Subject: 4 kW servo motor for machine tool axes

Hello,

Our customers build machining centres, and they want a 4 kW AC servo motor for feed axes, including vertical ones. It must give 12.6 N m at 3000 rpm, 37.8 N m for a few seconds, and reach 6000 rpm unloaded. With the power off it must hold its full rated torque. It must resolve its position to one arc second or finer, and still know it over many turns after a power cut.

It replaces motors in existing machines, so these faces are fixed: a 130 mm square flange with four 9 mm holes on a 145 mm circle; a 110 h7 pilot, 6 mm high; and a 28 h6 shaft ending 63 mm from the mounting face, with an 8 x 7 x 50 key and an M8 centre thread. The cables have MIL-DTL-5015 plugs, shell size 20, arrangements 20-18 (power) and 20-29 (signals), and leave upward. The drives give 380 V, 15 A continuously and 50 A briefly, at 150 Hz for 3000 rpm, plus 24 V and 5 V.

Behind the mounting face we have 290 mm, and above the shaft axis 115 mm without the plugs. Nothing may stand out sideways past the flange. Please stay under 17 kg, and under 15 kg cm² of rotor inertia. Belts pull 1176 N across the middle of the shaft end, and couplings push 392 N along it. The bearings should last 20,000 hours at 3000 rpm.

Coolant splashes everywhere, so we need IP67. The air reaches 40 °C, and there is no fan or water for cooling. Fitters must be able to change the position sensor without opening the rest of the motor.

We expect 12,000 a year, at a middle-of-the-market price. Our own electric motor works will build it. It has no machine for cutting and creasing insulation sheet, so every fold would be handwork, and its plastic profiles need walls of at least 0.5 mm.

Regards

## Design

**What the axis asks for**

The rated point is 12.6 N m x 314 rad/s = 4 kW. The belt pulls 45 mm ahead of the front bearing's middle. With 198.5 mm between bearings, the front one carries 1176 x 243.5 / 198.5 = 1,443 N and the rear one 267 N. Heat must leave through the skin and the flange.

**1. Torque within 290 mm and 15 kg cm²**

150 Hz at 3000 rpm fixes six poles. I choose surface neodymium magnets, 58 mm across and 110 mm long. Rated torque then needs 12.6 / (2 x π x 0.029² x 0.110) = 22 kPa of shear at the rotor surface. Ferrite has about a third of the flux, so its stack would be near 330 mm, longer than the whole space.

A 70 mm rotor could be shorter, but inertia at equal torque grows with the diameter squared. Taken as solid steel, the 58 mm rotor has 9.6 kg cm² and the 70 mm one 14. Shaft ends, plates and brake add about 4, so the larger rotor misses the limit.

At 6000 rpm each 23.4 g magnet pulls outward with about 240 N. Glass tape 0.3 mm thick holds the magnets at some 29 MPa, and leaves 0.5 mm of air to the stator.

**2. A winding between the drive's current and its voltage**

Nine teeth carry one coil each, with three coils in parallel per phase. At 72 turns the motor gives 0.93 N m/A: 13.5 A at rated torque, and 0.93 x 628 / √3 = 337 V at 6000 rpm. With 64 turns it would need over 15 A; with 82 it would pass 380 V. The 1.06 mm wire carries 4.5 A / 0.88 mm² = 5.1 A/mm².

Separately wound tooth segments would take more copper, but need joining into a round ring. This current density doesn't require them, so each sheet is one closed ring and a 2.4 mm needle winds through 3.2 mm slot mouths.

Folded slot paper would be handwork. The liners and T-shaped phase separators are therefore extruded PPSU, cut to length. Their walls of 0.5 mm and more cost some slot room. Moulded PPS-GF40 saddles guard the tooth ends.

**3. Getting heat and torque into the housing**

The housing is a finned 6063-T6 extrusion, 176 mm long. A die casting drawn from one end with 1.7° inside would taper 5.2 mm a side, all to be bored away.

The stator is 0.2 mm larger than its 120 mm bore, and the housing goes on at 180 °C. At 120 °C aluminium outgrows steel by about 0.14 mm, which leaves 0.06 mm of grip and some 700 N m. At the worst limits about 0.02 mm and 200 N m remain, still five times the peak torque. A pin only clocks the stack.

**4. Two bearings, one of them free**

A 6306 in front locates the shaft; a 6204 floats at the rear. Warmed by 80 K, the aluminium grows 0.18 mm more than the shaft between them, which two fixed bearings would have to absorb.

The front load is 0.56 x 1,443 + 2 x 392 = 1,592 N. With a 28.1 kN rating, that gives about 30,000 h at 3000 rpm. At the circlip groove, 28.6 mm across, the belt bends the shaft with 1176 x 35.5 / 2,297 = 18 MPa. Tripled for the notch, that is 55 MPa, against some 200 MPa that C45 endures. A steel retainer clamps the outer ring with about 4 kN, against 392 N of thrust. A wave washer loads the rear bearing with 130 N, and an O-ring keeps its outer ring from creeping.

**5. A brake round the rear bearing**

A bought 16 N m spring-applied brake sits inside the rear shield. The bearing's hub stands in its bore. Placed ahead of that hub, the brake would lengthen housing and shaft by 10.5 mm. The toothed hub is 54 mm across, so it passes the 59.6 mm stator bore; the disc passes over the 47 mm bearing.

**6. A flange that leaves the corners free**

The mounting screws stand 7.75 mm from the round body, enough for an M8 cap head of 13 mm, but not for a 16 mm washer. The housing screws enter from the mounting face. Their low heads and washers take 5.6 mm of a 6 mm notch. Four M6 at 5 kN hold about 4 x 5,000 x 0.068 x 0.135 = 184 N m by friction.

**7. Plugs, leads and water**

An extrusion can't carry a connector box, so a 13 mm cast block holds the power receptacle. Three 2 mm² phase leads pass a window to a keyed plug on the ring-shaped connection board. The earth lead has its own screw on bare housing metal. The brake pair runs rearward, and its slack lies under a small lid. Seven encoder leads go once round the encoder. All leads have ETFE insulation.

O-rings seal the spigots, flat gaskets the covers and receptacles, and a lip seal the shaft.

**8. A sensor under its own cover**

The 23-bit multi-turn encoder resolves 360° / 2²³ = 0.15 arc second. It sits on a 1:10 taper behind the shield. An M5 screw jacks it off once its plug, centre screw and two wing screws are out. A 3.6 V battery outside the motor keeps the turn count.

On its plain taper a new encoder can be phased wrongly, and a vertical axis can then drop or run away as soon as the brake opens. Before the motor is released, the encoder must be made to fit in one position only, already phased. The model still has the plain taper, without this change.

**Making**

- Housing: extruded, bored, tapped and milled on top.
- Flange, rear shield, encoder cover, block and lid: A380 die castings with machined joints. At 12,000 a year the dies spare much milling.
- Laminations: M400-50A, stamped; the rotor sheet comes from the stator sheet's centre.
- Shaft: C45, turned, hardened under the seal, seats ground.
- Balance plates: turned stainless steel.
- Retainer: stamped DC01, zinc plated.
- Gaskets of cover, block and lid: die-cut NBR.
- Bought: bearings, seals, magnets, brake, encoder, receptacles, plugs and screws.

**Assembly**

1. Bond the stack; add liners and saddles; wind; slide in separators; solder the board; impregnate.
2. Heat the housing and drop in the stator from behind.
3. Fit block, earth lug and power harness. Pass the phase contacts through the window singly, click them into their plug at the open rear end, and plug it in.
4. Build and balance the rotor; add the brake hub and rear bearing; press it into the bearing clamped in the front flange; fit circlip and seal.
5. Slide this unit in from the front and screw it down.
6. Screw the brake into the rear shield. With the joint 25 mm open, lead the brake plug out under the lid's place, then close.
7. Fit encoder, cover, brake plug, lid and output key.

**Check against the brief**

| Target | Verdict |
|---|---|
| 12.6 N m at 3000 rpm | 13.5 A calculated; to be tested |
| 37.8 N m peak | about 44 A estimated; to be tested |
| 6000 rpm | 337 V calculated, seal lip at 9.4 m/s; to be tested |
| Hold 12.6 N m | met, 16 N m |
| Resolve one arc second | met, 0.15 |
| Turns known after a power cut | open: needs a 3.6 V battery in the cabinet, besides the drives' 24 V and 5 V; the buyer must be asked to supply it |
| Shaft loads, 20,000 h | fatigue life met by calculation, about 30,000 h; grease life to be tested |
| 290 mm behind the face | met, 262 |
| 115 mm above the axis | met, 102 |
| Width within the flange | met, 130 |
| 17 kg | met, 15.1 |
| 15 kg cm² | met by calculation, under 14 |
| Fixed faces and plugs | met: 130 mm flange, four 9 mm holes on 145 mm; pilot 110 h7 x 6; shaft 28 h6 to 63 mm, key 8 x 7 x 50, M8; 20-18 and 20-29, upward |
| IP67 | to be tested, with plugs mated |
| 40 °C, no fan | to be tested |
| Sensor change | access met, under its own cover; not yet safe, as the taper has no key and a new encoder can be phased wrongly |
| Price | not costed |

The weak spots are thermal. I estimate 130 °C in the winding and up to 140 °C at the phase plug, hence its class F plastic. The phase header and power contacts are rated for 20 and 23 A, so the 44 A peak must stay within seconds.

design.py (build123d, millimetres) builds the pieces and their assembly, and ends with product, the parts list, where each made piece names the folder of its shop programs. Its other words: bodies: what moves as one, the first standing still; joins: how the copies of a body hold; joints: a tree, each at 0 in the pose drawn; after: joints that move first; stops: copies that meet at the end of a range; springs: their two ends; cables: drawn only; order: each copy with the way it comes from, and how far; show: about six seconds of the product at work; stands: false if it is held, hung or bolted down; mounted: what a wall, door or bench holds; in_place: wound, tied or threaded where it sits; carries: the load of its use; yearly: how many are made in a year; spec: the ratings, loads, sizes and flows of such a product; drives: what moves each axis; tools: tool points with their payload; tolerances: datums, sizes and fits that matter, by piece. Part 1 of 3:

FILE: design.py
"""AC servo motor, 130 mm frame: 4 kW, 12.6 N m at 3000 rpm, with holding brake, absolute encoder and oil seal.

The motor's own frame has z along the shaft, z = 0 on the mounting face and y upward.
"""

import math

from build123d import *


# ---- Frame and mounting face (IEC-style servo flange 130: pilot 110 h7, four holes on 145)
FRAME = 130
HALF = FRAME / 2
FLANGE_T, FLANGE_CORNER = 10, 14
BOLT_CIRCLE, BOLT_HOLE = 145, 9
PILOT_D, PILOT_H = 110, 6
TOOLING_HOLE, TOOLING_AT = 5, (59.3, 49)  # one of two
FRONT_RECESS = (29, 50.5, -0.5)  # inner radius, outer radius, floor
FRONT_RIBS, FRONT_RIB_W, FRONT_RIB_TOP = 8, 4, 4.5
REAR_RECESS = (41, 55.5, -4.5)
REAR_RIB_END, RETAINER_BOSS_D = -14, 9  # ribs from the bearing hub to the spigot, every other one through a boss
HEAD_POCKET_W, HEAD_SEAT_W, HEAD_POCKET_DEPTH = 14, 12, 6
FACE_WALL, FACE_POCKET_DEPTH, FACE_POCKET_R = 3, 5, 1.8  # a pocket along each side of the mounting face cores the plate out
FACE_POCKET_HEAD = (43, 48)  # at the corner it ends beside the mounting hole, and under the next notch
FACE_POCKET_TAILS = (25, 14, 25, 25)  # the upper one stops short of the dowel
DIMPLE_D, CORNER_DIMPLE, DOWEL_DIMPLE = 5, (47.3, 59.3), (23, 56.5)  # round cores where no pocket has room
FLANGE_WASHER = (6.4, 11, 1.6)  # ISO 7092, hardened

# ---- Casting and fits
STOCK, FRONT_HUB_STOCK = 0.5, 0.6  # left on the faces of the die castings that are machined
FLANGE_DRAFT, FLANGE_FILLET, CAST_FILLET = 2, 1.5, 0.8
DRAFT_OUT, DRAFT_IN = 1.5, 3  # on short walls
DRAFT_LONG_OUT, DRAFT_LONG_IN = 0.85, 1.7  # on walls over 30 deep
DRAFT_SHUT = 3.5  # where one half of a die shuts on the other
LEAD_IN = 0.5
SLIP = 0.08  # taken off a spigot
GRIP = 0.04  # added to a pressed shaft
STATOR_GRIP = 0.2  # added to the stack, a shrink fit: the housing goes on at 180 C with 0.25 of play, and at 120 C still grips by 0.06 (700 N m)
SEAT_GRIP, SEAL_GRIP = 0.02, 0.2  # taken off the front bearing's seat (M7); added to the seal's rubber case
SEAT_BAND, SEAT_DEPTH_BAND = [-0.01, 0.02], 0.05  # that seat's limits (72 M7), and its depth's either way
PLUG_GRIP = 0.04
CLEAR = {3: 3.4, 4: 4.5, 6: 6.6}
PITCH = {3: 0.5, 4: 0.7, 5: 0.8, 6: 1, 8: 1.25}
DRILL_POINT = 140
LEAD_PIN_D, LEAD_PIN_L = 2.7, 7.5  # cored leads of the M3 holes
RETAINER_PIN_D, RETAINER_PIN_L = 3.6, 10  # cored leads of the retainer's M4 holes

# ---- Housing
HOUSING_L, BODY_D = 176, 129.5
FIN_T, FIN_FIRST, FIN_PITCH, FINS = 2, 21, 6.4, 4
FIN_ROOT_R, FIN_TIP_R, CAST_FIN_T = 1.2, 0.7, 2.5
FIN_PLACES = [-FIN_FIRST - k * FIN_PITCH for k in range(FINS)]
LUG_W = 12
TIE_AT = (35, 58.5)  # the M6 screws in the lugs
TIE_THREAD, TIE_STRETCH, FRONT_TIE_THREAD = 18, 12, 27  # the front screws run free for a length, so that they keep their preload
FRONT_REGISTER, REAR_REGISTER, EXTRUDED_BORE = 118, 121, 116.5
SPIGOT_L, REGISTER_L = 6, 7
DOWEL_D, DOWEL_L, FRONT_DOWEL, REAR_DOWEL = 3, 8, (18, 61.3), (38, 51.3)  # the rear one stands in the foot of a lug
DOWEL_HOLE = 3.3  # in the flange and the rear shield: the spigot centres them, and the dowel only clocks them
PIN_L, STATOR_PIN_AHEAD, BRAKE_PIN, BRAKE_PIN_DEPTH = 6, 17, (0, -39.5), 3.5  # dowels that clock the stator and the brake
CORD, CORD_GROOVE_W, CORD_GROOVE_DEPTH = 1.5, 2, 1.15  # O-rings on the spigots and round the rear bearing
SEAM = -FLANGE_T - HOUSING_L

# ---- Rear shield, from its joint face
SHIELD_L, SHIELD_WALL, SHIELD_BORE = 33, 4.5, 117
EAR_T = 8
SCALLOP_R, SCALLOP_AT = 13, (39.3, 62.9)
FLAT_SETBACK = 1
PAD_H, PAD_D = 3, 83
COVER_PILOT_D, COVER_PILOT_H = 59, 3
REAR_HUB_D, REAR_HUB_END, SHAFT_HOLE = 58, -18, 30  # the hole clears the bearing's inner ring
BRAKE_CIRCLE, BRAKE_SCREW_FIRST = 106, 30
BOSS_D, BOSS_BORE, BOSS_H, FOOT_BLEND = 15.5, 10.5, 4, 1
LID_AT, LID_PAD_TOP = -14.5, 68.6
LEAD_POCKET = (20, 16, 3)  # across, along, corner radius
PAD_CORE, PAD_CORE_X, PAD_CORE_DEPTH = (5, 11, 1.5), 15, 9  # blind pockets beside it
FLAT_CORE_W, FLAT_CORE_X, FLAT_CORE_Y, FLAT_CORE_L = 9, 14.5, -61, 29  # reliefs in the flat bottom
PAD_RECESS, PAD_BOSS_D = 3.5, 8  # under the cover
PAD_FACE = -SHIELD_L - PAD_H
ENCODER_FACE = PAD_FACE - COVER_PILOT_H
BRAKE_FACE = -SHIELD_L + SHIELD_WALL

# ---- Gaskets: sheet, and the gap that it is squeezed to
GASKET_T, GASKET_GAP = 0.5, 0.4
SOCKET_GASKET_T, SOCKET_GASKET_GAP = 1, 0.8
SEALING_BAND = 4

# ---- Encoder cover, from its joint face
COVER_L, COVER_WALL = 39.6, 3
COVER_FOOT_D, COVER_FOOT_L = 82, 8
CUP_D, CUP_FROM = 60, 15.5
NECK_W, NECK_TOP, NECK_BLEND = 40, 50, 1.5
NECK_ROOF, NECK_LEDGE = 4, (11.5, 39.5)  # the ledges take the receptacle's screws
COVER_CIRCLE, COVER_SEAT, COVER_POCKET_W, COVER_BOSS_D = 72, 7, 9, 14
STRIPES, STRIPE_W, STRIPE_PITCH, STRIPE_DEPTH, STRIPE_FROM, STRIPE_L = 3, 2.2, 3.3, 0.3, 16, 10
COVER_Z = SEAM + PAD_FACE - GASKET_GAP

# ---- Receptacles (MIL-DTL-5015 box mount, shell 20, thread 1 1/4-18 UNEF)
POWER_Z, SIGNAL_Z = -166.5, -241.5
SOCKET_BASE, SOCKET_BASE_T, SOCKET_HOLES = 38, 4, 29.4
SOCKET_THREAD, SOCKET_PITCH, SOCKET_H = 31.75, 25.4 / 18, 22.8
SOCKET_BORE = 27.5
SOCKET_TAIL_D, SOCKET_TAIL_L = 28.6, 11  # the rear barrel of an MS3102 shell 20
INSERT_D, INSERT_TOP, PIN_TOP, CUP_END = 25, 7, 19, -SOCKET_TAIL_L - 3
POWER_PIN_R, SIGNAL_PIN_R = 7.5, (9, 4)
SOCKET_THREAD_DEPTH = 7.5

# ---- Connector block and lead lid
BLOCK_W, BLOCK_L, BLOCK_H, BLOCK_CORNER, BLOCK_NOSE_R = 40, 42, 13, 2, 5
BLOCK_SHIFT = SEAM + BLOCK_L / 2 - POWER_Z  # its middle lies this far ahead of the receptacle
BLOCK_POCKET, BLOCK_FLOOR, BLOCK_BOSS_D = 33.6, 2.5, 7
BLOCK_SCREW_AT, COUNTERSINK_D = (12.4, -7.5), 6.8  # across and rearward, well off the line of the phase contacts
WINDOW_W, WINDOW_L, WELL_W, WELL_L, WELL_DEPTH = 15, 25, 18.6, 25.6, 2  # the leads' window, and the well round it that clears the solder cups
EARTH_AT, EARTH_SEAT_D = (11.5, 5.5), 9  # across and rearward, on the floor of the well
LID_W, LID_L, LID_T, LID_CORNER = 40, 24, 4.5, 1.5
DOME_W, DOME_L, DOME_H, DOME_CORNER, DOME_WALL = 26, 19.5, 12, 6.5, 2
LID_SCREWS = (33, 17.4)

# ---- Bearings, seal and clips: bore, outside, width
FRONT_BEARING, REAR_BEARING, SEAL = (30, 72, 19), (20, 47, 14), (30, 47, 7)
FRONT_BEARING_Z = -4  # its front face
REAR_BEARING_Z = SEAM + REAR_HUB_END - 1
SEAL_FLOOR, LIP_BORE, RING_RELIEF_D = -1.5, 43, 63
WAVE = (39.2, 46.6, 0.7, 2.2)  # inside, outside, sheet, working height
RETAINER_D, RETAINER_BORE, RETAINER_T, RETAINER_CIRCLE, RETAINER_THREAD = 94, 63, 2.5, 83, 11
FRONT_CLIP = dict(t=1.5, lug=5, b=3.5, hole=2, groove=28.6, slot=1.6, gap=4.2)  # DIN 471 30 x 1.5
HUB_CLIP = dict(t=1.2, lug=4.4, b=3, hole=2, groove=23.9, slot=1.3, gap=4.2)  # DIN 471 25 x 1.2
FRONT_BEARING_BACK = FRONT_BEARING_Z - FRONT_BEARING[2]
FRONT_HUB_END = FRONT_BEARING_BACK + 0.2  # the narrowest outer ring (ISO 492) still stands proud, so that the retainer clamps it
CREEP_RING_Z = REAR_BEARING_Z - REAR_BEARING[2] / 2  # an O-ring here centres the floating outer ring and keeps it from creeping
WAVE_FLOOR = REAR_BEARING_Z - REAR_BEARING[2] - WAVE[3]

# ---- Stator: 9 teeth, each needle-wound with 72 turns
#   A tooth carries 2.03 mWb at 1.55 T, and a phase's three coils lie in parallel: 0.93 N m an ampere, 5.1 A/mm2, and 337 V between lines at 6000 rpm.
#   The copper fills 38% of a slot and the enamelled wire, laid in layers, 66% of a coil's side, which leaves the 2.4 mm needle its lane from the mouth to the bottom.
SHEET, SHEETS = 0.5, 220
STACK_L = SHEET * SHEETS
STACK_FRONT = -44
STACK_BACK = STACK_FRONT - STACK_L
STATOR_D, STATOR_BORE, TEETH = 120, 59.6, 9
TOOTH_W, TOOTH_FROM, TOOTH_TO, SHOE_AT, SLOT_BOTTOM, SLOT_MOUTH, SLOT_CORNER = 12.5, 32.5, 51.5, 31, 52, 3.2, 0.5
PEG_D, PEG_L, PEG_AT, PEG_PLAY = 3, 4, 54.5, 0.2
KEY_NOTCH_W, KEY_NOTCH_AT = 4, 58  # runs over the housing's pin as the stack drops in
LINER_T, LINER_R, RESIN_GAP = 0.5, 0.3, 0.02  # wall and inside radius of liner and separator; the least wall of a profile
CUFF, CUFF_PLAY = 4, 0.25  # the liner's cuff is the creepage path from coil to core
NEEDLE_LANE, SEPARATOR_WEB, SEPARATOR_FOOT, SEPARATOR_PLAY = 3, 0.8, 8, 0.6  # the phase separator slides into the lane after winding
CROWN_T, CHEEK_H, INNER_CHEEK_H, CHEEK_T, OUTER_CHEEK_W = 1.5, 14, 10.5, 2, 24
SADDLE_H = CUFF + CROWN_T
LINER_L, SEPARATOR_L = STACK_L + 2 * (CUFF - CUFF_PLAY), STACK_L + 2 * (CHEEK_H - 2)
POST_D, POST_L, POST_HOLE = 1.6, 2.8, 2
POST_AT = SLOT_BOTTOM + CHEEK_T / 2
WIRE_D, END_TURNS = 1.14, (4, 8)  # 1.06 of copper; the end turns' height at the shoe and at the yoke
COIL_ENDS = (38, 47)  # radii of each coil's start and finish
BOARD_D, BOARD_BORE, BOARD_T, COIL_HOLE, TERMINAL_HOLE = 111, 68, 2, 1.5, 1.8
BOARD_Z = STACK_BACK - CHEEK_H - BOARD_T
HALF_SLOT = math.radians(180 / TEETH)
TOOTH_ANGLES = [90 + k * 360 / TEETH for k in range(TEETH)]
SLOT_ANGLES = [angle + 180 / TEETH for angle in TOOTH_ANGLES]
HEADER_ANGLE, HEADER_AT, TERMINAL_PITCH = SLOT_ANGLES[1], 45, 6.2  # the phase plug's header is open toward the window; its pins stand over a slot, where the end turns fall away
PHASE_PLUG, HEADER, HEADER_DEPTH, TERMINAL_BACK = (18.6, 6, 12), (20.2, 8.6, 11), 7, 8.5  # wide, thick, long; the pins stand this far behind the mouth

# ---- Rotor: 6 poles, for the rated 150 Hz at 3000 rpm
POLES, CORE_FLATS, CORE_BORE = 6, 46, 34
CORE_HOLE_D, CORE_HOLE_AT, RIDGE_H = 2.5, 20, 1
TAB_W, TAB_TIP, TAB_PLAY, TAB_FLOOR = 5.8, 16.1, 0.2, 15.8  # a tab in each sheet runs in a groove of the shaft
MAGNET_D, MAGNET_W, MAGNET_CROWN_R, MAGNETS_IN_ROW, BOND = 58, 24, 20, 4, 0.02  # the crown falls away from the gap, against cogging
MAGNET_PITCH = STACK_L / MAGNETS_IN_ROW
WRAP_T = 0.3
PLATE_D, PLATE_T = 57, 4
PLATE_BORE = CORE_BORE - 0.03  # tighter than the sheets, as stainless grows more than the shaft

# ---- Shaft (end 28 h6 x 63 with a DIN 6885 key 8 x 7 and a DIN 332 D centre M8)
SHAFT_D, SHAFT_OUT, SHOULDER_Z = 28, 63, PILOT_H + 2
KEY_W, KEY_H, KEY_L, KEYWAY_DEPTH, KEY_GRIP = 8, 7, 50, 4, 0.03  # the grip of a P9 keyway is drawn on the key
KEY_AT = (SHOULDER_Z + SHAFT_OUT) / 2
END_THREAD, END_THREAD_DEPTH = 8, 20
COLLAR_D, WAIST_D, HUB_SEAT_D, NECK_D = 37, 32, 25, 14
HUB_FRONT, HUB_L, HUB_KEY_L = -181, 20, 18  # the hub lies wholly inside the brake, away from the leads
TAPER_D, TAPER_FROM, TAPER_TO, TAPER = 8, -226, -237, 0.1  # small end; 1 in 10
STUB_THREAD, STUB_THREAD_DEPTH = 4, 10
JOURNAL_GRIP, JOURNAL_BAND = 0.01, [-0.008, 0.001]  # k5

# ---- Brake, from its mounting face
BRAKE_D, BRAKE_BODY_L, BRAKE_GAP = 113, 21, 0.25
BRAKE_COIL = (35, 46, 5)  # inner radius, outer radius, floor
ARMATURE_T, DISC_T, DISC_D, BRAKE_PLATE_T, BRAKE_BORE = 5, 4, 94, 4, 62
SPACER_D, SPACER_AT = 7, 52
SPRINGS, SPRING_D, SPRING_WIRE, SPRING_AT, SPRING_POCKET = 6, 7.5, 1.4, 51.5, 13
NOTCH_W, NOTCH_FLOOR = 14, 49
HUB_TEETH, HUB_ROOT, HUB_TIP, HUB_TOOTH_W, SPLINE_LEAD_IN = 24, 50, 54, 3.5, 3  # the disc passes over the rear bearing, and the hub through the stator
BRAKE_PLUG_Z, BRAKE_PLUG_TOP = 10, 63
BRAKE_Z = SEAM + BRAKE_FACE
ARMATURE_Z = BRAKE_BODY_L + BRAKE_GAP
DISC_Z = ARMATURE_Z + ARMATURE_T
BRAKE_PLATE_Z = DISC_Z + DISC_T

# ---- Encoder, from the face that its spring is screwed to
ENCODER_D, ENCODER_L, ENCODER_HUB_D = 44, 29, 15
ENCODER_BEARING = (15, 24, 5)
ENCODER_BASE = (3, 15, 20)  # underside, floor, rim
ENCODER_DISC = (36, 17, 1)  # diameter, height, thickness
ENCODER_BOARD_T, ENCODER_SCREW_SEAT = 1.6, 16
JACK_THREAD, JACK_FROM = 5, 12.5  # an M5 screw in the hub jacks it off its taper; the M4 centre screw passes through the thread's core
LEAF_T, LEAF_RISE, WING_AT = 0.3, 1.5, 26.3
SIGNAL_PLUG = (10, 3, 26)  # wide, thick, top
ENCODER_Z = SEAM + ENCODER_FACE
SIGNAL_PLUG_Z = ENCODER_BASE[2] + ENCODER_BOARD_T + 2

ON_BASE = (Align.CENTER, Align.CENTER, Align.MIN)
HANGING = (Align.CENTER, Align.CENTER, Align.MAX)


# ======================================================================= helpers
def lean(depth, angle):
    """What a wall of that draft gains or loses over a depth."""
    return depth * math.tan(math.radians(angle))


def polar(radius, angle):
    return radius * math.cos(math.radians(angle)), radius * math.sin(math.radians(angle))


def turned(point, angle):
    (x, y), (c, s) = point, polar(1, angle)
    return x * c - y * s, x * s + y * c


def quarters(x, y):
    return [(x, y), (-y, x), (-x, -y), (y, -x)]


def corners(across, along):
    return [(sx * across / 2, sy * along / 2) for sx, sy in ((-1, -1), (1, -1), (1, 1), (-1, 1))]


def facing_up(y, z=0):
    """A level plane above the axis; its own y runs rearward."""
    return Plane(origin=(0, y, z), x_dir=(1, 0, 0), z_dir=(0, 1, 0))


def half_section(*points):
    """A closed (radius, z) outline to revolve; a third number rounds that corner."""
    with BuildSketch(Plane.XZ) as section:
        with BuildLine():
            Polyline(*[point[:2] for point in points], close=True)
        make_face()
        for r, z, radius in (point for point in points if len(point) == 3):
            fillet(section.vertices().sort_by_distance((r, z, 0))[0], radius)
    return section.sketch


def hanging(outline, top, bottom, angle):
    """An outline drawn down from z = top to bottom, leaning inward by its draft."""
    with BuildPart() as wall:
        extrude(outline, amount=top - bottom, dir=(0, 0, 1), taper=angle)
    return wall.part.mirror(Plane.XY.offset(top / 2))


def slab(width, top, depth, radius=0, x=0):
    """A rectangle whose upper side lies at y = top."""
    with BuildSketch() as outline:
        with Locations((x, top - depth / 2)):
            RectangleRounded(width, depth, radius) if radius else Rectangle(width, depth)
    return outline.sketch


def drill_depth(size, thread_depth):
    return thread_depth + 1.6 * PITCH[size]


def tapped(size, depth):
    """The room of a blind tapped hole, downward from z = 0."""
    core, deep = (size - PITCH[size]) / 2, drill_depth(size, depth)
    with BuildPart() as hole:
        revolve(half_section((0, 0), (size / 2, 0), (size / 2, -depth), (core, -depth), (core, -deep), (0, -deep - lean(core, 90 - DRILL_POINT / 2))), Axis.Z)
    return hole.part


def cored_lead(depth, mouth=LEAD_PIN_D, draft=2):
    """The tapered pin of a die that leads a drill, downward from z = 0."""
    with BuildPart() as pin:
        Cone(mouth / 2 - lean(depth, draft), mouth / 2, depth, align=HANGING)
    return pin.part


def ring(bore, outside, width, edge=0):
    with BuildPart() as part:
        with BuildSketch():
            Circle(outside / 2)
            Circle(bore / 2, mode=Mode.SUBTRACT)
        extrude(amount=width)
        if edge:
            chamfer(part.edges().filter_by(GeomType.CIRCLE), edge)
    return part.part


def spigot_outline(register, face, way):
    """(radius, z) from a shield's joint face out along its spigot, with the O-ring groove."""
    r, floor = (register - SLIP) / 2, register / 2 - CORD_GROOVE_DEPTH
    near, far = (SPIGOT_L - CORD_GROOVE_W) / 2, (SPIGOT_L + CORD_GROOVE_W) / 2
    steps = [(r, 0), (r, near), (floor, near), (floor, far), (r, far), (r, SPIGOT_L - LEAD_IN), (r - LEAD_IN, SPIGOT_L)]
    return [(radius, face + way * z) for radius, z in steps]


TIES = quarters(*TIE_AT)
BOLTS = quarters(*polar(BOLT_CIRCLE / 2, 45))
TOOLING_HOLES = [TOOLING_AT, (-TOOLING_AT[0], -TOOLING_AT[1])]
BRAKE_SCREWS = [polar(BRAKE_CIRCLE / 2, BRAKE_SCREW_FIRST + 120 * k) for k in range(3)]
COVER_SCREWS = quarters(*polar(COVER_CIRCLE / 2, 45))
WING_SCREWS = [(-WING_AT, 0), (WING_AT, 0)]
BLOCK_SCREWS = [BLOCK_SCREW_AT, (-BLOCK_SCREW_AT[0], -BLOCK_SCREW_AT[1])]
SOCKET_SCREWS = corners(SOCKET_HOLES, SOCKET_HOLES)
RETAINER_SCREWS = quarters(*polar(RETAINER_CIRCLE / 2, 45))
DIMPLES = [*quarters(*CORNER_DIMPLE), *quarters(*CORNER_DIMPLE[::-1])[1::2], DOWEL_DIMPLE, *RETAINER_SCREWS]  # the tooling holes core the other two corners
TERMINAL_LANES = [k * TERMINAL_PITCH for k in (-1, 0, 1)]
TERMINALS = [polar(HEADER_AT + lane, HEADER_ANGLE) for lane in TERMINAL_LANES]
COVER_THREAD_DEPTH, WING_THREAD_DEPTH, LID_THREAD_DEPTH = 5.4, 6, 7


# ======================================================================= front flange
def flange_rib(length, height):
    """A rib along x that stands on z = 0, leans by its draft and runs into the floor in two fillets."""
    crest, foot = FRONT_RIB_W / 2, FRONT_RIB_W / 2 + lean(height, DRAFT_IN)
    with BuildPart() as rib:
        with BuildSketch(Plane.YZ) as section:
            Polygon((0, -1), (foot + 2, -1), (foot + 2, 0), (foot, 0), (crest, height), (0, height), align=None)
            fillet(section.vertices().sort_by_distance((foot, 0, 0))[0], FLANGE_FILLET)
            mirror(about=Plane.YZ)
        extrude(amount=length / 2, both=True)
    return rib.part


def side_cores(tail, stock=STOCK):
    """What the die takes out of the +x side from the front: a pocket that runs from the corner to y = -tail; and the notch for a screw head in the +y side."""
    (low, high), rim = FACE_POCKET_HEAD, HALF - FACE_WALL
    with BuildPart() as cores:
        for z in (stock, -FACE_POCKET_DEPTH):
            inset = lean(-z, DRAFT_IN)
            with BuildSketch(Plane.XY.offset(z)) as pocket:
                Polygon((0, -tail), (rim, -tail), (rim, low), (high, low), (low, high), (0, high), align=None)
                offset(amount=-inset, kind=Kind.INTERSECTION)
                add(Circle(PILOT_D / 2 + FACE_WALL + inset, mode=Mode.PRIVATE), rotation=180, mode=Mode.SUBTRACT)
                fillet(pocket.vertices(), FACE_POCKET_R - inset)
        loft(ruled=True)
        with BuildSketch(Plane.XY.offset(stock - HEAD_POCKET_DEPTH)):
            with Locations((TIE_AT[0], TIE_AT[1] + HEAD_POCKET_W / 2)):
                SlotCenterToCenter(HEAD_POCKET_W, HEAD_POCKET_W, rotation=90)
        extrude(amount=HEAD_POCKET_DEPTH, taper=-DRAFT_IN)
        fillet(cores.edges().filter_by_position(Axis.Z, -FLANGE_T, 1 - FACE_POCKET_DEPTH), CAST_FILLET)
    return cores.part


def flange_casting(stock=STOCK):
    """The flange as it leaves the die, which parts at the plate's rear face; a web across its middle spreads the shot."""
    back, hub_end = -FLANGE_T - stock, FRONT_HUB_END - FRONT_HUB_STOCK
    spigot_end, top = back - SPIGOT_L, PILOT_H + stock
    with BuildPart() as casting:
        with BuildSketch(Plane.XY.offset(back)):
            side = FRAME + 2 * lean(stock, FLANGE_DRAFT)
            RectangleRounded(side, side, FLANGE_CORNER)
        extrude(amount=FLANGE_T + 2 * stock, taper=FLANGE_DRAFT)
        pilot, spigot = PILOT_D / 2 + stock, FRONT_REGISTER / 2 + stock
        revolve(half_section((0, top), (pilot, top), (pilot + lean(PILOT_H, DRAFT_IN), stock, CAST_FILLET), (pilot + 2, stock), (pilot + 2, 0), (0, 0)), Axis.Z)
        revolve(half_section((0, spigot_end), (spigot, spigot_end), (spigot + lean(SPIGOT_L, DRAFT_IN), back, CAST_FILLET), (spigot + 2, back), (spigot + 2, 0), (0, 0)), Axis.Z)
        # rear recess, which leaves the bearing hub standing with its bosses and ribs
        inner, outer, floor = REAR_RECESS
        revolve(half_section((0, floor), (outer - lean(floor - spigot_end, DRAFT_IN), floor), (outer, spigot_end), (0, spigot_end)), Axis.Z, mode=Mode.SUBTRACT)
        with BuildSketch(Plane.XY.offset(hub_end)) as hub:
            Circle(inner)
            with Locations(*RETAINER_SCREWS):
                Circle(RETAINER_BOSS_D / 2)
            fillet([v for v in hub.vertices() if abs(math.hypot(v.X, v.Y) - inner) < 0.01 and abs(v.Y) > 1], 2 * FLANGE_FILLET)
        extrude(amount=floor - hub_end, taper=-FLANGE_DRAFT)
        fillet(casting.edges().filter_by_position(Axis.Z, floor - 0.01, floor + 0.01), FLANGE_FILLET)
        with Locations(Location((0, 0, floor + 0.1), (180, 0, 0))):
            with PolarLocations((inner + outer) / 2, FRONT_RIBS):
                add(flange_rib(outer - inner + 2, floor - REAR_RIB_END))
        # front recess, its ribs staggered between the rear ones
        inner, outer, floor = FRONT_RECESS
        slope = lean(top - floor, DRAFT_IN)
        revolve(half_section((inner, top), (inner + slope, floor, FLANGE_FILLET), (outer - slope, floor, FLANGE_FILLET), (outer, top)), Axis.Z, mode=Mode.SUBTRACT)
        with Locations((0, 0, floor - 0.1)):
            with PolarLocations((inner + outer) / 2, FRONT_RIBS, 180 / FRONT_RIBS):
                add(flange_rib(outer - inner + 3, FRONT_RIB_TOP - floor))
        # cored seats of the seal and the bearing
        for seat, mouth, floor, draft in ((SEAL[1] / 2 - stock, top, SEAL_FLOOR + stock, DRAFT_IN), (FRONT_BEARING[1] / 2 - stock, hub_end, FRONT_BEARING_Z - stock, FLANGE_DRAFT)):
            revolve(half_section((0, mouth), (seat, mouth), (seat - lean(abs(floor - mouth), draft), floor, CAST_FILLET), (0, floor)), Axis.Z, mode=Mode.SUBTRACT)
        # cored plate and holes
        for k, tail in enumerate(FACE_POCKET_TAILS):
            add(side_cores(tail, stock), rotation=(0, 0, 90 * k), mode=Mode.SUBTRACT)
        with Locations(*[(x, y, stock) for x, y in DIMPLES]):
            add(cored_lead(FACE_POCKET_DEPTH + 2 * stock, DIMPLE_D, DRAFT_IN), mode=Mode.SUBTRACT)
        for places, hole, mouth in ((BOLTS, BOLT_HOLE, stock), (TOOLING_HOLES, TOOLING_HOLE, stock), (TIES, CLEAR[6], stock - HEAD_POCKET_DEPTH)):
            with Locations(*[(x, y, mouth) for x, y in places]):
                add(cored_lead(mouth - back, hole - stock, DRAFT_IN), mode=Mode.SUBTRACT)
        with Locations((*FRONT_DOWEL, stock)):
            add(cored_lead(LEAD_PIN_L), mode=Mode.SUBTRACT)
        with Locations(*[Location((x, y, hub_end), (180, 0, 0)) for x, y in RETAINER_SCREWS]):
            add(cored_lead(RETAINER_PIN_L, RETAINER_PIN_D, DRAFT_IN), mode=Mode.SUBTRACT)
    return casting.part


def flange_bore():
    """(radius, z) through the flange from the front: seal seat, lip and bearing seat."""
    seal, seat = SEAL[1] / 2, (FRONT_BEARING[1] - SEAT_GRIP) / 2
    return [(seal + LEAD_IN, PILOT_H), (seal, PILOT_H - 1), (seal, SEAL_FLOOR), (LIP_BORE / 2, SEAL_FLOOR),
            (LIP_BORE / 2, FRONT_BEARING_Z + 0.5), (RING_RELIEF_D / 2, FRONT_BEARING_Z + 0.5), (RING_RELIEF_D / 2, FRONT_BEARING_Z),
            (seat, FRONT_BEARING_Z), (seat, FRONT_HUB_END + LEAD_IN), (seat + LEAD_IN, FRONT_HUB_END)]


def make_front_flange():
    pilot, spigot_end = (PILOT_D - 0.02) / 2, -FLANGE_T - SPIGOT_L
    between = (RETAINER_CIRCLE / 2 + RETAINER_BOSS_D / 2 + REAR_RECESS[1]) / 2
    with BuildPart() as flange:
        add(flange_casting())
        revolve(half_section(*flange_bore(), (between, FRONT_HUB_END), (between, spigot_end), *spigot_outline(FRONT_REGISTER, -FLANGE_T, -1)[::-1],
                             (FRAME, -FLANGE_T), (FRAME, 0), (pilot, 0), (pilot, PILOT_H - LEAD_IN), (pilot - LEAD_IN, PILOT_H)), Axis.Z, mode=Mode.INTERSECT)
        # milled seats for the screw heads, open to the edge
        with BuildSketch():
            with PolarLocations(0, 4):
                with Locations((TIE_AT[0], TIE_AT[1] + HEAD_SEAT_W / 2)):
                    SlotCenterToCenter(HEAD_SEAT_W, HEAD_SEAT_W, rotation=90)
        extrude(amount=-HEAD_POCKET_DEPTH, mode=Mode.SUBTRACT)
        with Locations(*[Location((x, y, FRONT_HUB_END), (180, 0, 0)) for x, y in RETAINER_SCREWS]):
            add(tapped(4, RETAINER_THREAD), mode=Mode.SUBTRACT)
        with Locations(*BOLTS):
            Hole(BOLT_HOLE / 2)
        with Locations(*TIES):
            Hole(CLEAR[6] / 2)
        with Locations(*TOOLING_HOLES):
            Hole(TOOLING_HOLE / 2)
        with Locations(FRONT_DOWEL):
            Hole(DOWEL_HOLE / 2)
    return flange.part


def make_bearing_retainer():
    """Clamps the locating bearing's outer ring against its shoulder with about 4 kN, hot or cold."""
    with BuildPart() as retainer:
        add(ring(RETAINER_BORE, RETAINER_D, RETAINER_T))
        with Locations(*RETAINER_SCREWS):
            Hole(CLEAR[4] / 2)
    return retainer.part


# ======================================================================= housing
def ribbed_outline():
    """The extrusion: each side has four fins toward one corner, and a fin and a lug toward the other; top and bottom are flat."""
    with BuildSketch() as outline:
        Circle(BODY_D / 2)
        with PolarLocations(0, 4):
            for x in (*FIN_PLACES, FIN_FIRST):
                add(slab(FIN_T, HALF, 25, x=x))
            add(slab(LUG_W, HALF, 25, x=TIE_AT[0]))
        Rectangle(2 * FIN_FIRST, FRAME)
        fillet([v for v in outline.vertices() if abs(math.hypot(v.X, v.Y) - BODY_D / 2) < 0.01], FIN_ROOT_R)
        fillet([v for v in outline.vertices() if abs(max(abs(v.X), abs(v.Y)) - HALF) < 0.01], FIN_TIP_R)
    return outline.sketch


def housing_bore():
    """(radius, z) from the housing's rear end: rear register, stator seat with its shoulder, front register."""
    rear, seat, front = REAR_REGISTER / 2, STATOR_D / 2, FRONT_REGISTER / 2
    shoulder = STACK_FRONT - SEAM
    return [(rear + LEAD_IN, 0), (rear, 1.4), (rear, REGISTER_L), (seat, REGISTER_L + 1.4), (seat, shoulder), (front, shoulder),
            (front, HOUSING_L - 1.4), (front + LEAD_IN, HOUSING_L)]


def well_outline(grow=0):
    """The room under the power receptacle's solder cups, with a bay for the earth screw; y runs rearward."""
    with BuildSketch() as well:
        SlotOverall(WELL_L + 2 * grow, WELL_W + 2 * grow, rotation=90)
        with Locations((EARTH_AT[0] / 2, EARTH_AT[1])):
            SlotCenterToCenter(EARTH_AT[0], EARTH_SEAT_D + 2 * grow)
    return well.sketch


def make_housing():
    with BuildPart() as housing:
        extrude(ribbed_outline(), amount=HOUSING_L)
        revolve(half_section((0, 0), *housing_bore(), (0, HOUSING_L)), Axis.Z, mode=Mode.SUBTRACT)
        with Locations(*TIES):
            Hole((6 - PITCH[6]) / 2)
        for end, flip, depth, dowel in ((Plane.XY.offset(HOUSING_L), 1, FRONT_TIE_THREAD, FRONT_DOWEL), (Plane.YX, -1, TIE_THREAD, REAR_DOWEL)):
            with Locations(end):
                with Locations(*[point[::flip] for point in TIES]):
                    Cylinder(3, depth, align=HANGING, mode=Mode.SUBTRACT)
                with Locations(dowel[::flip]):
                    Cylinder(DOWEL_D / 2, DOWEL_L / 2 + 1, align=HANGING, mode=Mode.SUBTRACT)
        with Locations(*[(x, y, HOUSING_L) for x, y in TIES]):
            Cylinder(CLEAR[6] / 2, TIE_STRETCH, align=HANGING, mode=Mode.SUBTRACT)
        # well, lead window and holes under the connector block
        top = facing_up(HALF, POWER_Z - SEAM)
        extrude(top * well_outline(), amount=-WELL_DEPTH, mode=Mode.SUBTRACT)
        with BuildSketch(top):
            SlotOverall(WINDOW_L, WINDOW_W, rotation=90)
            with Locations(*BLOCK_SCREWS):
                Circle(3 / 2)
            with Locations(EARTH_AT):
                Circle(4 / 2)
            with Locations((0, -STATOR_PIN_AHEAD)):
                Circle(DOWEL_D / 2)
        extrude(amount=-10, mode=Mode.SUBTRACT)
    return housing.part


# ======================================================================= rear shield
def keyhole(diameter, width, top, waist=0):
    with BuildSketch() as outline:
        Circle(diameter / 2)
        with Locations((0, top)):
            Rectangle(width, top, align=(Align.CENTER, Align.MAX))
        if waist:
            fillet(outline.vertices().group_by(Axis.Y)[-2], waist)
        fillet(outline.vertices().group_by(Axis.Y)[-1], 1)
    return outline.sketch


def cover_opening():
    """What lies inside the cover's sealing band."""
    return keyhole(COVER_FOOT_D - 2 * SEALING_BAND, NECK_W - 2 * SEALING_BAND, NECK_TOP - SEALING_BAND)


def lead_pocket(height=LID_PAD_TOP + 2):
    """What the slide forms: the opening over the brake's plug, two pockets that thin the pad, and leads for the screws."""
    across, along, radius = LEAD_POCKET
    with BuildPart() as pocket:
        with BuildSketch(facing_up(SHIELD_BORE / 2 - 4, LID_AT)):
            RectangleRounded(across - 1, along - 1, radius)
        extrude(amount=height - SHIELD_BORE / 2 + 4, taper=-2)
        with BuildSketch(facing_up(LID_PAD_TOP + 2 * STOCK, LID_AT)):
            with Locations((-PAD_CORE_X, 0), (PAD_CORE_X, 0)):
                RectangleRounded(*PAD_CORE)
        extrude(amount=-PAD_CORE_DEPTH, taper=DRAFT_IN)
        with Locations(facing_up(LID_PAD_TOP + 2 * STOCK, LID_AT)):
            with Locations(*corners(*LID_SCREWS)):
                add(cored_lead(LEAD_PIN_L))
    return pocket.part


def flat_reliefs(stock=STOCK):
    """Two tongues of the die that thin the flat bottom; their sides and backs shut on the other half."""
    with BuildPart() as reliefs:
        for z in (stock, -FLAT_CORE_L):
            floor, side = lean(stock - z, DRAFT_LONG_IN), lean(stock - z, DRAFT_SHUT)
            with BuildSketch(Plane.XY.offset(z)):
                add(slab(FLAT_CORE_W - 2 * side, FLAT_CORE_Y - floor, 10 - floor - side, 2 - floor, FLAT_CORE_X))
        loft(ruled=True)
        mirror(about=Plane.YZ)
    return reliefs.part


def cast_fins(stock):
    """One side's fins on the rear shield: a block with round-bottomed grooves, and the single fin."""
    inset = lean(SHIELD_L + stock, DRAFT_LONG_OUT)
    gap = FIN_PITCH - CAST_FIN_T + 2 * inset
    with BuildPart() as fins:
        add(hanging(slab((FINS - 1) * FIN_PITCH + CAST_FIN_T, HALF, 20, FIN_TIP_R, sum(FIN_PLACES) / FINS), stock, -SHIELD_L, DRAFT_LONG_OUT))
        for x in FIN_PLACES[:-1]:
            middle = x - FIN_PITCH / 2
            centre = math.sqrt((BODY_D / 2 + gap / 2 - inset + 0.1) ** 2 - middle**2)
            with BuildSketch(Plane.XY.offset(-SHIELD_L)):
                with Locations((middle, centre + 10)):
                    SlotCenterToCenter(20, gap, rotation=90)
            extrude(amount=SHIELD_L + stock, taper=DRAFT_LONG_OUT, mode=Mode.SUBTRACT)
        add(hanging(slab(CAST_FIN_T, HALF, 8, FIN_TIP_R, FIN_FIRST), stock, -SHIELD_L, DRAFT_LONG_OUT))
    return fins.part


def shield_casting(stock=STOCK):
    """The rear shield as it leaves the die, which parts at the joint face."""
    inset = lean(SHIELD_L, DRAFT_LONG_OUT)
    with BuildPart() as casting:
        revolve(half_section((0, stock), (BODY_D / 2, stock), (BODY_D / 2 - inset, -SHIELD_L), (0, -SHIELD_L)), Axis.Z)
        fillet(casting.edges().group_by(Axis.Z)[0], 0.8)
        # the cover's pad, and ring bosses round the brake screws, blended into the rear face
        add(hanging(keyhole(PAD_D + 0.6, NECK_W + 0.6, NECK_TOP + 0.3, NECK_BLEND), -SHIELD_L, PAD_FACE - stock, 5))
        with Locations(*[(x, y, -SHIELD_L) for x, y in BRAKE_SCREWS]):
            Cone(BOSS_D / 2 - lean(BOSS_H, 5), BOSS_D / 2, BOSS_H, align=HANGING)
        rear_face = casting.faces().filter_by_position(Axis.Z, -SHIELD_L - 0.01, -SHIELD_L + 0.01)[0]
        fillet([edge for foot in rear_face.inner_wires() for edge in foot.edges()], FOOT_BLEND)
        with PolarLocations(0, 4):
            add(cast_fins(stock))
        with Locations(*[(x, y, -EAR_T) for x, y in quarters(*SCALLOP_AT)]):
            Cone(SCALLOP_R + inset, SCALLOP_R, SHIELD_L - EAR_T + 1, align=HANGING, mode=Mode.SUBTRACT)
        with PolarLocations(0, 4):
            add(hanging(slab(LUG_W, HALF, 19, FIN_TIP_R, TIE_AT[0]), stock, -EAR_T, DRAFT_OUT))
        # flat top and bottom, and the lid's pad
        add(hanging(slab(2 * FIN_FIRST + 1, HALF, FRAME), stock, FLAT_SETBACK - SHIELD_L, DRAFT_LONG_OUT))
        add(flat_reliefs(stock), mode=Mode.SUBTRACT)
        add(hanging(slab(LID_W + 0.2, LID_PAD_TOP + 1.6 * stock, 10), stock, LID_AT - LID_L / 2, DRAFT_LONG_OUT))
        # the pad's recess and pilot, and the bosses' bores
        with BuildSketch(Plane.XY.offset(PAD_FACE - stock)):
            add(cover_opening())
        extrude(amount=PAD_RECESS, taper=5, mode=Mode.SUBTRACT)
        with Locations(*[(x, y, PAD_FACE - stock) for x, y in COVER_SCREWS]):
            Cone(PAD_BOSS_D / 2, PAD_BOSS_D / 2 + lean(PAD_RECESS, 5), PAD_RECESS, align=ON_BASE)
        pilot, crown, floor = COVER_PILOT_D / 2 + stock, ENCODER_FACE - stock, PAD_FACE - stock + PAD_RECESS
        revolve(half_section((0, crown), (pilot, crown), (pilot + lean(floor - crown, DRAFT_IN), floor, CAST_FILLET), (pilot + 2, floor), (pilot + 2, floor + 1), (0, floor + 1)), Axis.Z)
        with Locations(*[(x, y, -SHIELD_L) for x, y in BRAKE_SCREWS]):
            Cone(BOSS_BORE / 2 + lean(BOSS_H, 5), BOSS_BORE / 2, BOSS_H, align=HANGING, mode=Mode.SUBTRACT)
        # spigot, brake room and bearing hub
        spigot, end, floor = REAR_REGISTER / 2 + stock, SPIGOT_L + stock, BRAKE_FACE + stock
        revolve(half_section((0, 0), (spigot + 1.2, 0), (spigot + 1.2, stock), (spigot + lean(SPIGOT_L, DRAFT_IN), stock, CAST_FILLET), (spigot, end), (0, end)), Axis.Z)
        wall, hub, seat = SHIELD_BORE / 2 - 0.3, REAR_HUB_D / 2 + stock, REAR_BEARING[1] / 2 - stock
        hub_end, seat_floor = REAR_HUB_END + stock, WAVE_FLOOR - SEAM + stock
        revolve(half_section((0, end), (wall, end), (wall - lean(end - floor, DRAFT_LONG_IN), floor, CAST_FILLET), (hub + lean(hub_end - floor, DRAFT_IN), floor, CAST_FILLET),
                             (hub, hub_end), (seat, hub_end), (seat - lean(hub_end - seat_floor, 2), seat_floor, CAST_FILLET), (0, seat_floor)), Axis.Z, mode=Mode.SUBTRACT)
    return casting.part


def shield_inside():
    """(radius, z) of the turned faces inside the rear shield, from the shaft's hole outward."""
    seat, hub, floor = (REAR_BEARING[1] + 0.02) / 2, (REAR_HUB_D - SLIP) / 2, WAVE_FLOOR - SEAM
    return [(SHAFT_HOLE / 2, ENCODER_FACE - 1), (SHAFT_HOLE / 2, floor), (seat, floor), (seat, REAR_HUB_END - LEAD_IN), (seat + LEAD_IN, REAR_HUB_END),
            (hub - LEAD_IN, REAR_HUB_END), (hub, REAR_HUB_END - LEAD_IN), (hub, BRAKE_FACE), (BRAKE_D / 2 + 0.4, BRAKE_FACE), (BRAKE_D / 2 + 0.4, SPIGOT_L)]


def make_rear_shield():
    pilot = (COVER_PILOT_D - 0.1) / 2
    with BuildPart() as shield:
        add(shield_casting())
        add(lead_pocket(), mode=Mode.SUBTRACT)
        revolve(half_section((0, ENCODER_FACE - 1), *shield_inside(), *spigot_outline(REAR_REGISTER, 0, 1)[::-1], (FRAME, 0), (FRAME, 10), (0, 10)), Axis.Z, mode=Mode.SUBTRACT)
        with Locations((0, 0, CREEP_RING_Z - SEAM)):
            Cylinder(REAR_BEARING[1] / 2 + CORD_GROOVE_DEPTH, CORD_GROOVE_W, mode=Mode.SUBTRACT)
        # the cover's pad and pilot are faced
        extrude(Pos(0, 0, PAD_FACE) * keyhole(PAD_D + 2, NECK_W + 2, NECK_TOP + 1), amount=COVER_PILOT_H + 1, dir=(0, 0, -1), mode=Mode.SUBTRACT)
        revolve(half_section((SHAFT_HOLE / 2, PAD_FACE), (pilot, PAD_FACE), (pilot, ENCODER_FACE + LEAD_IN), (pilot - LEAD_IN, ENCODER_FACE), (SHAFT_HOLE / 2, ENCODER_FACE)), Axis.Z)
        with Locations(*TIES):
            Hole(CLEAR[6] / 2)
        with Locations(*BRAKE_SCREWS):
            Hole(CLEAR[4] / 2)
        with Locations(REAR_DOWEL):
            Cylinder(DOWEL_HOLE / 2, DOWEL_L / 2 + 1, align=HANGING, mode=Mode.SUBTRACT)
        with Locations((*BRAKE_PIN, BRAKE_FACE)):
            Cylinder(DOWEL_D / 2, BRAKE_PIN_DEPTH, align=HANGING, mode=Mode.SUBTRACT)
        with Locations(*[Location((x, y, PAD_FACE), (180, 0, 0)) for x, y in COVER_SCREWS]):
            add(tapped(3, COVER_THREAD_DEPTH), mode=Mode.SUBTRACT)
        with Locations(*[Location((x, y, ENCODER_FACE), (180, 0, 0)) for x, y in WING_SCREWS]):
            add(tapped(3, WING_THREAD_DEPTH), mode=Mode.SUBTRACT)
        # the lid's pad is faced, and cut back from the joint
        with Locations(facing_up(LID_PAD_TOP, LID_AT)):
            Box(LID_W + 2, 2 * LID_L, 3, align=ON_BASE, mode=Mode.SUBTRACT)
            with Locations(*corners(*LID_SCREWS)):
                add(tapped(3, LID_THREAD_DEPTH), mode=Mode.SUBTRACT)
        with Locations((0, HALF + 0.1, LID_AT + LID_L / 2)):
            Box(LID_W + 2, 10, 10, align=(Align.CENTER, Align.MIN, Align.MIN), mode=Mode.SUBTRACT)
    return shield.part


# ======================================================================= encoder cover
def socket_hole(height=NECK_TOP + 2):
    """The receptacle's hole in the neck and the leads of its screws, which a slide forms."""
    low = NECK_LEDGE[1] - 2
    with BuildPart() as hole:
        with Locations(facing_up(low, SIGNAL_Z - COVER_Z)):
            Cone(SOCKET_TAIL_D / 2 + 0.2, SOCKET_TAIL_D / 2 + 0.2 + lean(height - low, 2.5), height - low, align=ON_BASE)
        with Locations(facing_up(NECK_TOP + 2 * STOCK, SIGNAL_Z - COVER_Z)):
            with Locations(*SOCKET_SCREWS):
                add(cored_lead(LEAD_PIN_L))
    return hole.part


def cover_room(stock=STOCK):
    """The inside of the cover: cup, cone and neck, less the screw bosses."""
    foot, cup, end = COVER_FOOT_D / 2 - COVER_WALL, CUP_D / 2 - COVER_WALL, COVER_WALL - COVER_L
    knee, waist = 1.5 - COVER_FOOT_L, 1.5 - CUP_FROM
    with BuildPart() as room:
        revolve(half_section((0, stock), (foot, stock), (foot - lean(stock - knee, DRAFT_IN), knee, 2), (cup, waist, 2),
                             (cup - lean(waist - end, DRAFT_LONG_IN), end, CAST_FILLET), (0, end)), Axis.Z)
        for width, top in ((NECK_W - 2 * COVER_WALL + 0.6, NECK_LEDGE[1] + 0.5), (2 * NECK_LEDGE[0] + 1, NECK_TOP - NECK_ROOF + 0.5)):
            add(hanging(slab(width, top, top - 10, 2.2), stock, end, DRAFT_LONG_IN))
        with Locations(*[(x, y, stock) for x, y in COVER_SCREWS]):
            Cone(COVER_BOSS_D / 2 + lean(CUP_FROM, DRAFT_IN), COVER_BOSS_D / 2, CUP_FROM, align=HANGING, mode=Mode.SUBTRACT)
    return room.part


def cover_blank(stock=STOCK):
    """The encoder cover's cast outside; the die parts at the joint face."""
    foot, cup = COVER_FOOT_D / 2, CUP_D / 2
    tip = cup - lean(COVER_L - CUP_FROM, 1)
    with BuildPart() as casting:
        revolve(half_section((0, stock), (foot, stock), (foot - lean(COVER_FOOT_L, DRAFT_OUT), -COVER_FOOT_L), (cup, -CUP_FROM, 2), (tip, -COVER_L), (0, -COVER_L)), Axis.Z)
        add(hanging(slab(NECK_W + 0.6, NECK_TOP + 2 * stock, NECK_TOP), stock, -COVER_L, DRAFT_LONG_OUT))
        fillet([e for e in casting.edges() if e.geom_type not in (GeomType.LINE, GeomType.CIRCLE)], NECK_BLEND)  # where the neck runs into the cup
        fillet([e for e in casting.faces().sort_by(Axis.Z)[0].edges() if e.center().Y < NECK_TOP - 1], 0.8)
        with BuildSketch(Plane.XY.offset(-COVER_SEAT)):
            with PolarLocations(COVER_CIRCLE / 2 + COVER_POCKET_W / 2, 4, start_angle=45):
                SlotCenterToCenter(COVER_POCKET_W, COVER_POCKET_W - 0.5)
        extrude(amount=COVER_SEAT - CUP_FROM - 2, taper=-DRAFT_IN, mode=Mode.SUBTRACT)
        # three shallow stripes that run over the rear edge
        with BuildPart(mode=Mode.SUBTRACT):
            for k in range(STRIPES):
                y = (k - (STRIPES - 1) / 2) * STRIPE_PITCH
                with BuildSketch(Plane.XY.offset(STRIPE_L - COVER_L)):
                    with Locations((-STRIPE_FROM - lean(y, 20), y)):
                        Rectangle(cup, STRIPE_W - 0.2, align=(Align.MAX, Align.CENTER))
                extrude(amount=-STRIPE_L - 1, taper=-1)
            revolve(half_section((0, STRIPE_DEPTH - COVER_L), (tip - STRIPE_DEPTH - 0.5, STRIPE_DEPTH - COVER_L), (tip - STRIPE_DEPTH, STRIPE_DEPTH + 0.5 - COVER_L),
                                 (cup - STRIPE_DEPTH, -CUP_FROM), (0, -CUP_FROM)), Axis.Z, mode=Mode.SUBTRACT)
    return casting.part


def make_encoder_cover():
    with BuildPart() as cover:
        add(cover_blank())
        add(cover_room(), mode=Mode.SUBTRACT)
        add(socket_hole(), mode=Mode.SUBTRACT)
        split(bisect_by=Plane.XY, keep=Keep.BOTTOM)
        split(bisect_by=facing_up(NECK_TOP), keep=Keep.BOTTOM)
        Cylinder(COVER_PILOT_D / 2, COVER_PILOT_H, align=HANGING, mode=Mode.SUBTRACT)
        with Locations(*COVER_SCREWS):
            Hole(CLEAR[3] / 2)
        with Locations(facing_up(NECK_TOP, SIGNAL_Z - COVER_Z)):
            with Locations(*SOCKET_SCREWS):
                add(tapped(3, SOCKET_THREAD_DEPTH), mode=Mode.SUBTRACT)
    return cover.part

# ======================================================================= connector block and lead lid (z up, y rearward)
def block_casting(stock=STOCK):
    """The connector block as it leaves the die, which parts at the underside."""
    top = BLOCK_H + stock
    with BuildPart() as casting:
        with BuildSketch(Plane.XY.offset(-stock)):
            with Locations((0, -BLOCK_SHIFT)):
                RectangleRounded(BLOCK_W + 0.2, BLOCK_L, BLOCK_CORNER)
        extrude(amount=top + stock, taper=DRAFT_OUT)
        nose = -BLOCK_SHIFT - BLOCK_L / 2 + lean(top - BLOCK_NOSE_R, DRAFT_OUT)
        with BuildSketch(Plane.YZ):
            with Locations((nose - 1, top - BLOCK_NOSE_R)):
                Rectangle(BLOCK_NOSE_R + 1, BLOCK_NOSE_R + 1, align=Align.MIN)
            with Locations((nose + BLOCK_NOSE_R + 0.1, top - BLOCK_NOSE_R - 0.1)):
                Circle(BLOCK_NOSE_R + 0.2, mode=Mode.SUBTRACT)
        extrude(amount=BLOCK_W, both=True, mode=Mode.SUBTRACT)
        with BuildSketch(Plane.XY.offset(top)) as pocket:
            Rectangle(BLOCK_POCKET, BLOCK_POCKET)
            with Locations(*SOCKET_SCREWS):
                Circle(BLOCK_BOSS_D / 2, mode=Mode.SUBTRACT)
            fillet(pocket.vertices(), 1.5)
        extrude(amount=BLOCK_FLOOR - top, taper=2.5, mode=Mode.SUBTRACT)
        fillet(casting.edges().filter_by_position(Axis.Z, BLOCK_FLOOR - 0.01, BLOCK_FLOOR + 0.01), 0.5)
        add(hanging(well_outline(0.15), BLOCK_FLOOR + 1, -stock, DRAFT_IN), mode=Mode.SUBTRACT)
        with Locations(*[(x, y, BLOCK_FLOOR) for x, y in BLOCK_SCREWS]):
            Cone(CLEAR[3] / 2 - 0.2, COUNTERSINK_D / 2, (COUNTERSINK_D - CLEAR[3]) / 2 + 0.2, align=HANGING, mode=Mode.SUBTRACT)
        with Locations(*[(x, y, top) for x, y in SOCKET_SCREWS]):
            add(cored_lead(LEAD_PIN_L), mode=Mode.SUBTRACT)
    return casting.part


def make_connector_block():
    with BuildPart() as block:
        add(block_casting())
        Box(2 * BLOCK_W, 2 * BLOCK_L, BLOCK_H, align=ON_BASE, mode=Mode.INTERSECT)
        with Locations(*BLOCK_SCREWS):
            Hole(CLEAR[3] / 2)
        with Locations(*[(x, y, BLOCK_H) for x, y in SOCKET_SCREWS]):
            add(tapped(3, SOCKET_THREAD_DEPTH), mode=Mode.SUBTRACT)
    return block.part


def lid_room(stock=STOCK):
    with BuildPart() as room:
        with BuildSketch(Plane.XY.offset(-stock)):
            RectangleRounded(DOME_W - 2 * DOME_WALL + 0.6, DOME_L - 2 * DOME_WALL + 0.6, DOME_CORNER - DOME_WALL + 0.5)
        extrude(amount=DOME_H - DOME_WALL + stock, taper=DRAFT_IN)
        fillet(room.edges().group_by(Axis.Z)[-1], 1)
    return room.part


def lid_casting(stock=STOCK):
    """The lead lid as it leaves the die, which parts at the underside."""
    with BuildPart() as casting:
        with BuildSketch(Plane.XY.offset(-stock)):
            RectangleRounded(LID_W, LID_L, LID_CORNER)
        extrude(amount=LID_T + stock, taper=2)
        with BuildSketch(Plane.XY.offset(LID_T)):
            RectangleRounded(DOME_W, DOME_L, DOME_CORNER)
        extrude(amount=DOME_H - LID_T, taper=2)
        fillet(casting.edges().group_by(Axis.Z)[-1], 1)
        fillet(casting.faces().filter_by_position(Axis.Z, LID_T - 0.01, LID_T + 0.01)[0].inner_wires()[0].edges(), 0.6)
        add(lid_room(stock), mode=Mode.SUBTRACT)
    return casting.part


def make_lead_lid():
    with BuildPart() as lid:
        add(lid_casting())
        split(bisect_by=Plane.XY, keep=Keep.TOP)
        with Locations(*corners(*LID_SCREWS)):
            Hole(CLEAR[3] / 2)
    return lid.part


# ======================================================================= gaskets
def make_cover_gasket():
    with BuildPart() as gasket:
        with BuildSketch() as flat:
            add(keyhole(COVER_FOOT_D, NECK_W, NECK_TOP))
            with BuildSketch(mode=Mode.SUBTRACT):
                add(cover_opening())
                with Locations(*COVER_SCREWS):
                    Circle(PAD_BOSS_D / 2, mode=Mode.SUBTRACT)
            with Locations(*COVER_SCREWS):
                Circle(CLEAR[3] / 2 - 0.1, mode=Mode.SUBTRACT)
        extrude(amount=GASKET_T)
    return gasket.part


def make_block_gasket():
    with BuildPart() as gasket:
        with BuildSketch():
            with Locations((0, -BLOCK_SHIFT)):
                RectangleRounded(BLOCK_W, BLOCK_L - 0.2, BLOCK_CORNER)
            add(well_outline(), mode=Mode.SUBTRACT)
            with Locations(*BLOCK_SCREWS):
                Circle(CLEAR[3] / 2 - 0.1, mode=Mode.SUBTRACT)
        extrude(amount=GASKET_T)
    return gasket.part


def make_lid_gasket():
    with BuildPart() as gasket:
        with BuildSketch():
            RectangleRounded(LID_W - 0.4, LID_L, LID_CORNER)
            RectangleRounded(*LEAD_POCKET, mode=Mode.SUBTRACT)
            with Locations(*corners(LID_SCREWS[0] + 4.8, LID_SCREWS[1] + 4.8)):
                RectangleRounded(8, 8, 1.5, mode=Mode.SUBTRACT)  # open round the screws
        extrude(amount=GASKET_T)
    return gasket.part


# ======================================================================= stator
def slot_outline():
    """The corners of the slot that lies along +x, from one side of its mouth round to the other."""
    flank = [turned((u, TOOTH_W / 2), -180 / TEETH) for u in (TOOTH_FROM, TOOTH_TO)]
    side = [(STATOR_BORE / 2 - 1, -SLOT_MOUTH / 2), (SHOE_AT, -SLOT_MOUTH / 2), *flank]
    return [*side, (SLOT_BOTTOM, 0), *[(x, -y) for x, y in side[::-1]]]


def make_stator_sheet():
    with BuildPart() as sheet:
        with BuildSketch(mode=Mode.PRIVATE) as slot:
            Polygon(*slot_outline(), align=None)
            fillet([v for v in slot.vertices() if v.X > STATOR_BORE / 2 and abs(v.Y) > 0.1], SLOT_CORNER)
        with BuildSketch():
            Circle((STATOR_D + STATOR_GRIP) / 2)
            Circle(STATOR_BORE / 2, mode=Mode.SUBTRACT)
            with PolarLocations(0, TEETH, SLOT_ANGLES[0]):
                add(slot.sketch, mode=Mode.SUBTRACT)
            with PolarLocations(PEG_AT, TEETH, TOOTH_ANGLES[0]):
                Circle(PEG_D / 2, mode=Mode.SUBTRACT)
            with Locations((0, KEY_NOTCH_AT)):
                Rectangle(KEY_NOTCH_W, KEY_NOTCH_W, align=(Align.CENTER, Align.MIN), mode=Mode.SUBTRACT)
        extrude(amount=SHEET)
    return sheet.part


def beside(points, distance):
    """A path that runs that far to the left of another."""
    headings = [math.atan2(b[1] - a[1], b[0] - a[0]) for a, b in zip(points, points[1:])]
    path = []
    for (x, y), before, after in zip(points, [headings[0], *headings], [*headings, headings[-1]]):
        half_turn = (after - before) % math.tau / 2
        reach = distance / math.cos(half_turn)
        path.append((x - reach * math.sin(before + half_turn), y + reach * math.cos(before + half_turn)))
    return path


def turns(path):
    """By how many degrees a path turns to the left at each of its corners."""
    headings = [math.degrees(math.atan2(b[1] - a[1], b[0] - a[0])) for a, b in zip(path, path[1:])]
    return [(after - before + 180) % 360 - 180 for before, after in zip(headings, headings[1:])]


def thin_wall(path):
    """A wall of the slot insulation that lies to the left of a path, rounded at its corners."""
    other = beside(path, LINER_T)
    with BuildSketch() as wall:
        Polygon(*path, *other[::-1], align=None)
        for right, left, turn in zip(path[1:], other[1:], turns(path)):
            for corner, radius in zip((left, right) if turn > 0 else (right, left), (LINER_R, LINER_R + LINER_T)):
                fillet(wall.vertices().sort_by_distance((*corner, 0))[0], radius)
    return wall.sketch


def liner_path(layers=0):
    """Round the slot from shoe to shoe, inside so many layers of insulation."""
    return beside(slot_outline()[1:-1], RESIN_GAP + layers * (LINER_T + RESIN_GAP))


def on_flap(layers, y):
    """The point at y on the back of the shoe, inside so many layers of insulation."""
    (x0, y0), (x1, y1) = liner_path(layers)[:2]
    return x0 + (x1 - x0) * (y - y0) / (y1 - y0), y


def liner_section():
    return thin_wall(liner_path())


def separator_section():
    """A T: its foot bridges the slot's mouth on the liner's two flaps, and its web stands between the coils."""
    side = [on_flap(1, -SEPARATOR_FOOT / 2), on_flap(1, -SEPARATOR_WEB)]
    root, tip = side[1][0] + LINER_T, SLOT_BOTTOM - LINER_T - SEPARATOR_PLAY
    with BuildSketch() as section:
        add(thin_wall([*[(x, -y) for x, y in side], *side[::-1]]))
        with Locations((root - LINER_T / 2, 0)):
            Rectangle(tip - root + LINER_T / 2, SEPARATOR_WEB, align=(Align.MIN, Align.CENTER))
        fillet(section.vertices().group_by(Axis.X)[-1], LINER_R)
    return section.sketch


def make_slot_liner():
    with BuildPart() as liner:
        extrude(liner_section(), amount=LINER_L, dir=(0, 0, 1))
    return liner.part


def make_phase_separator():
    """Slid into the needle's lane: it parts two phases until their end turns have curved apart, and its foot laps the liner and shuts the wire in."""
    with BuildPart() as separator:
        extrude(separator_section(), amount=SEPARATOR_L, dir=(0, 0, 1))
    return separator.part
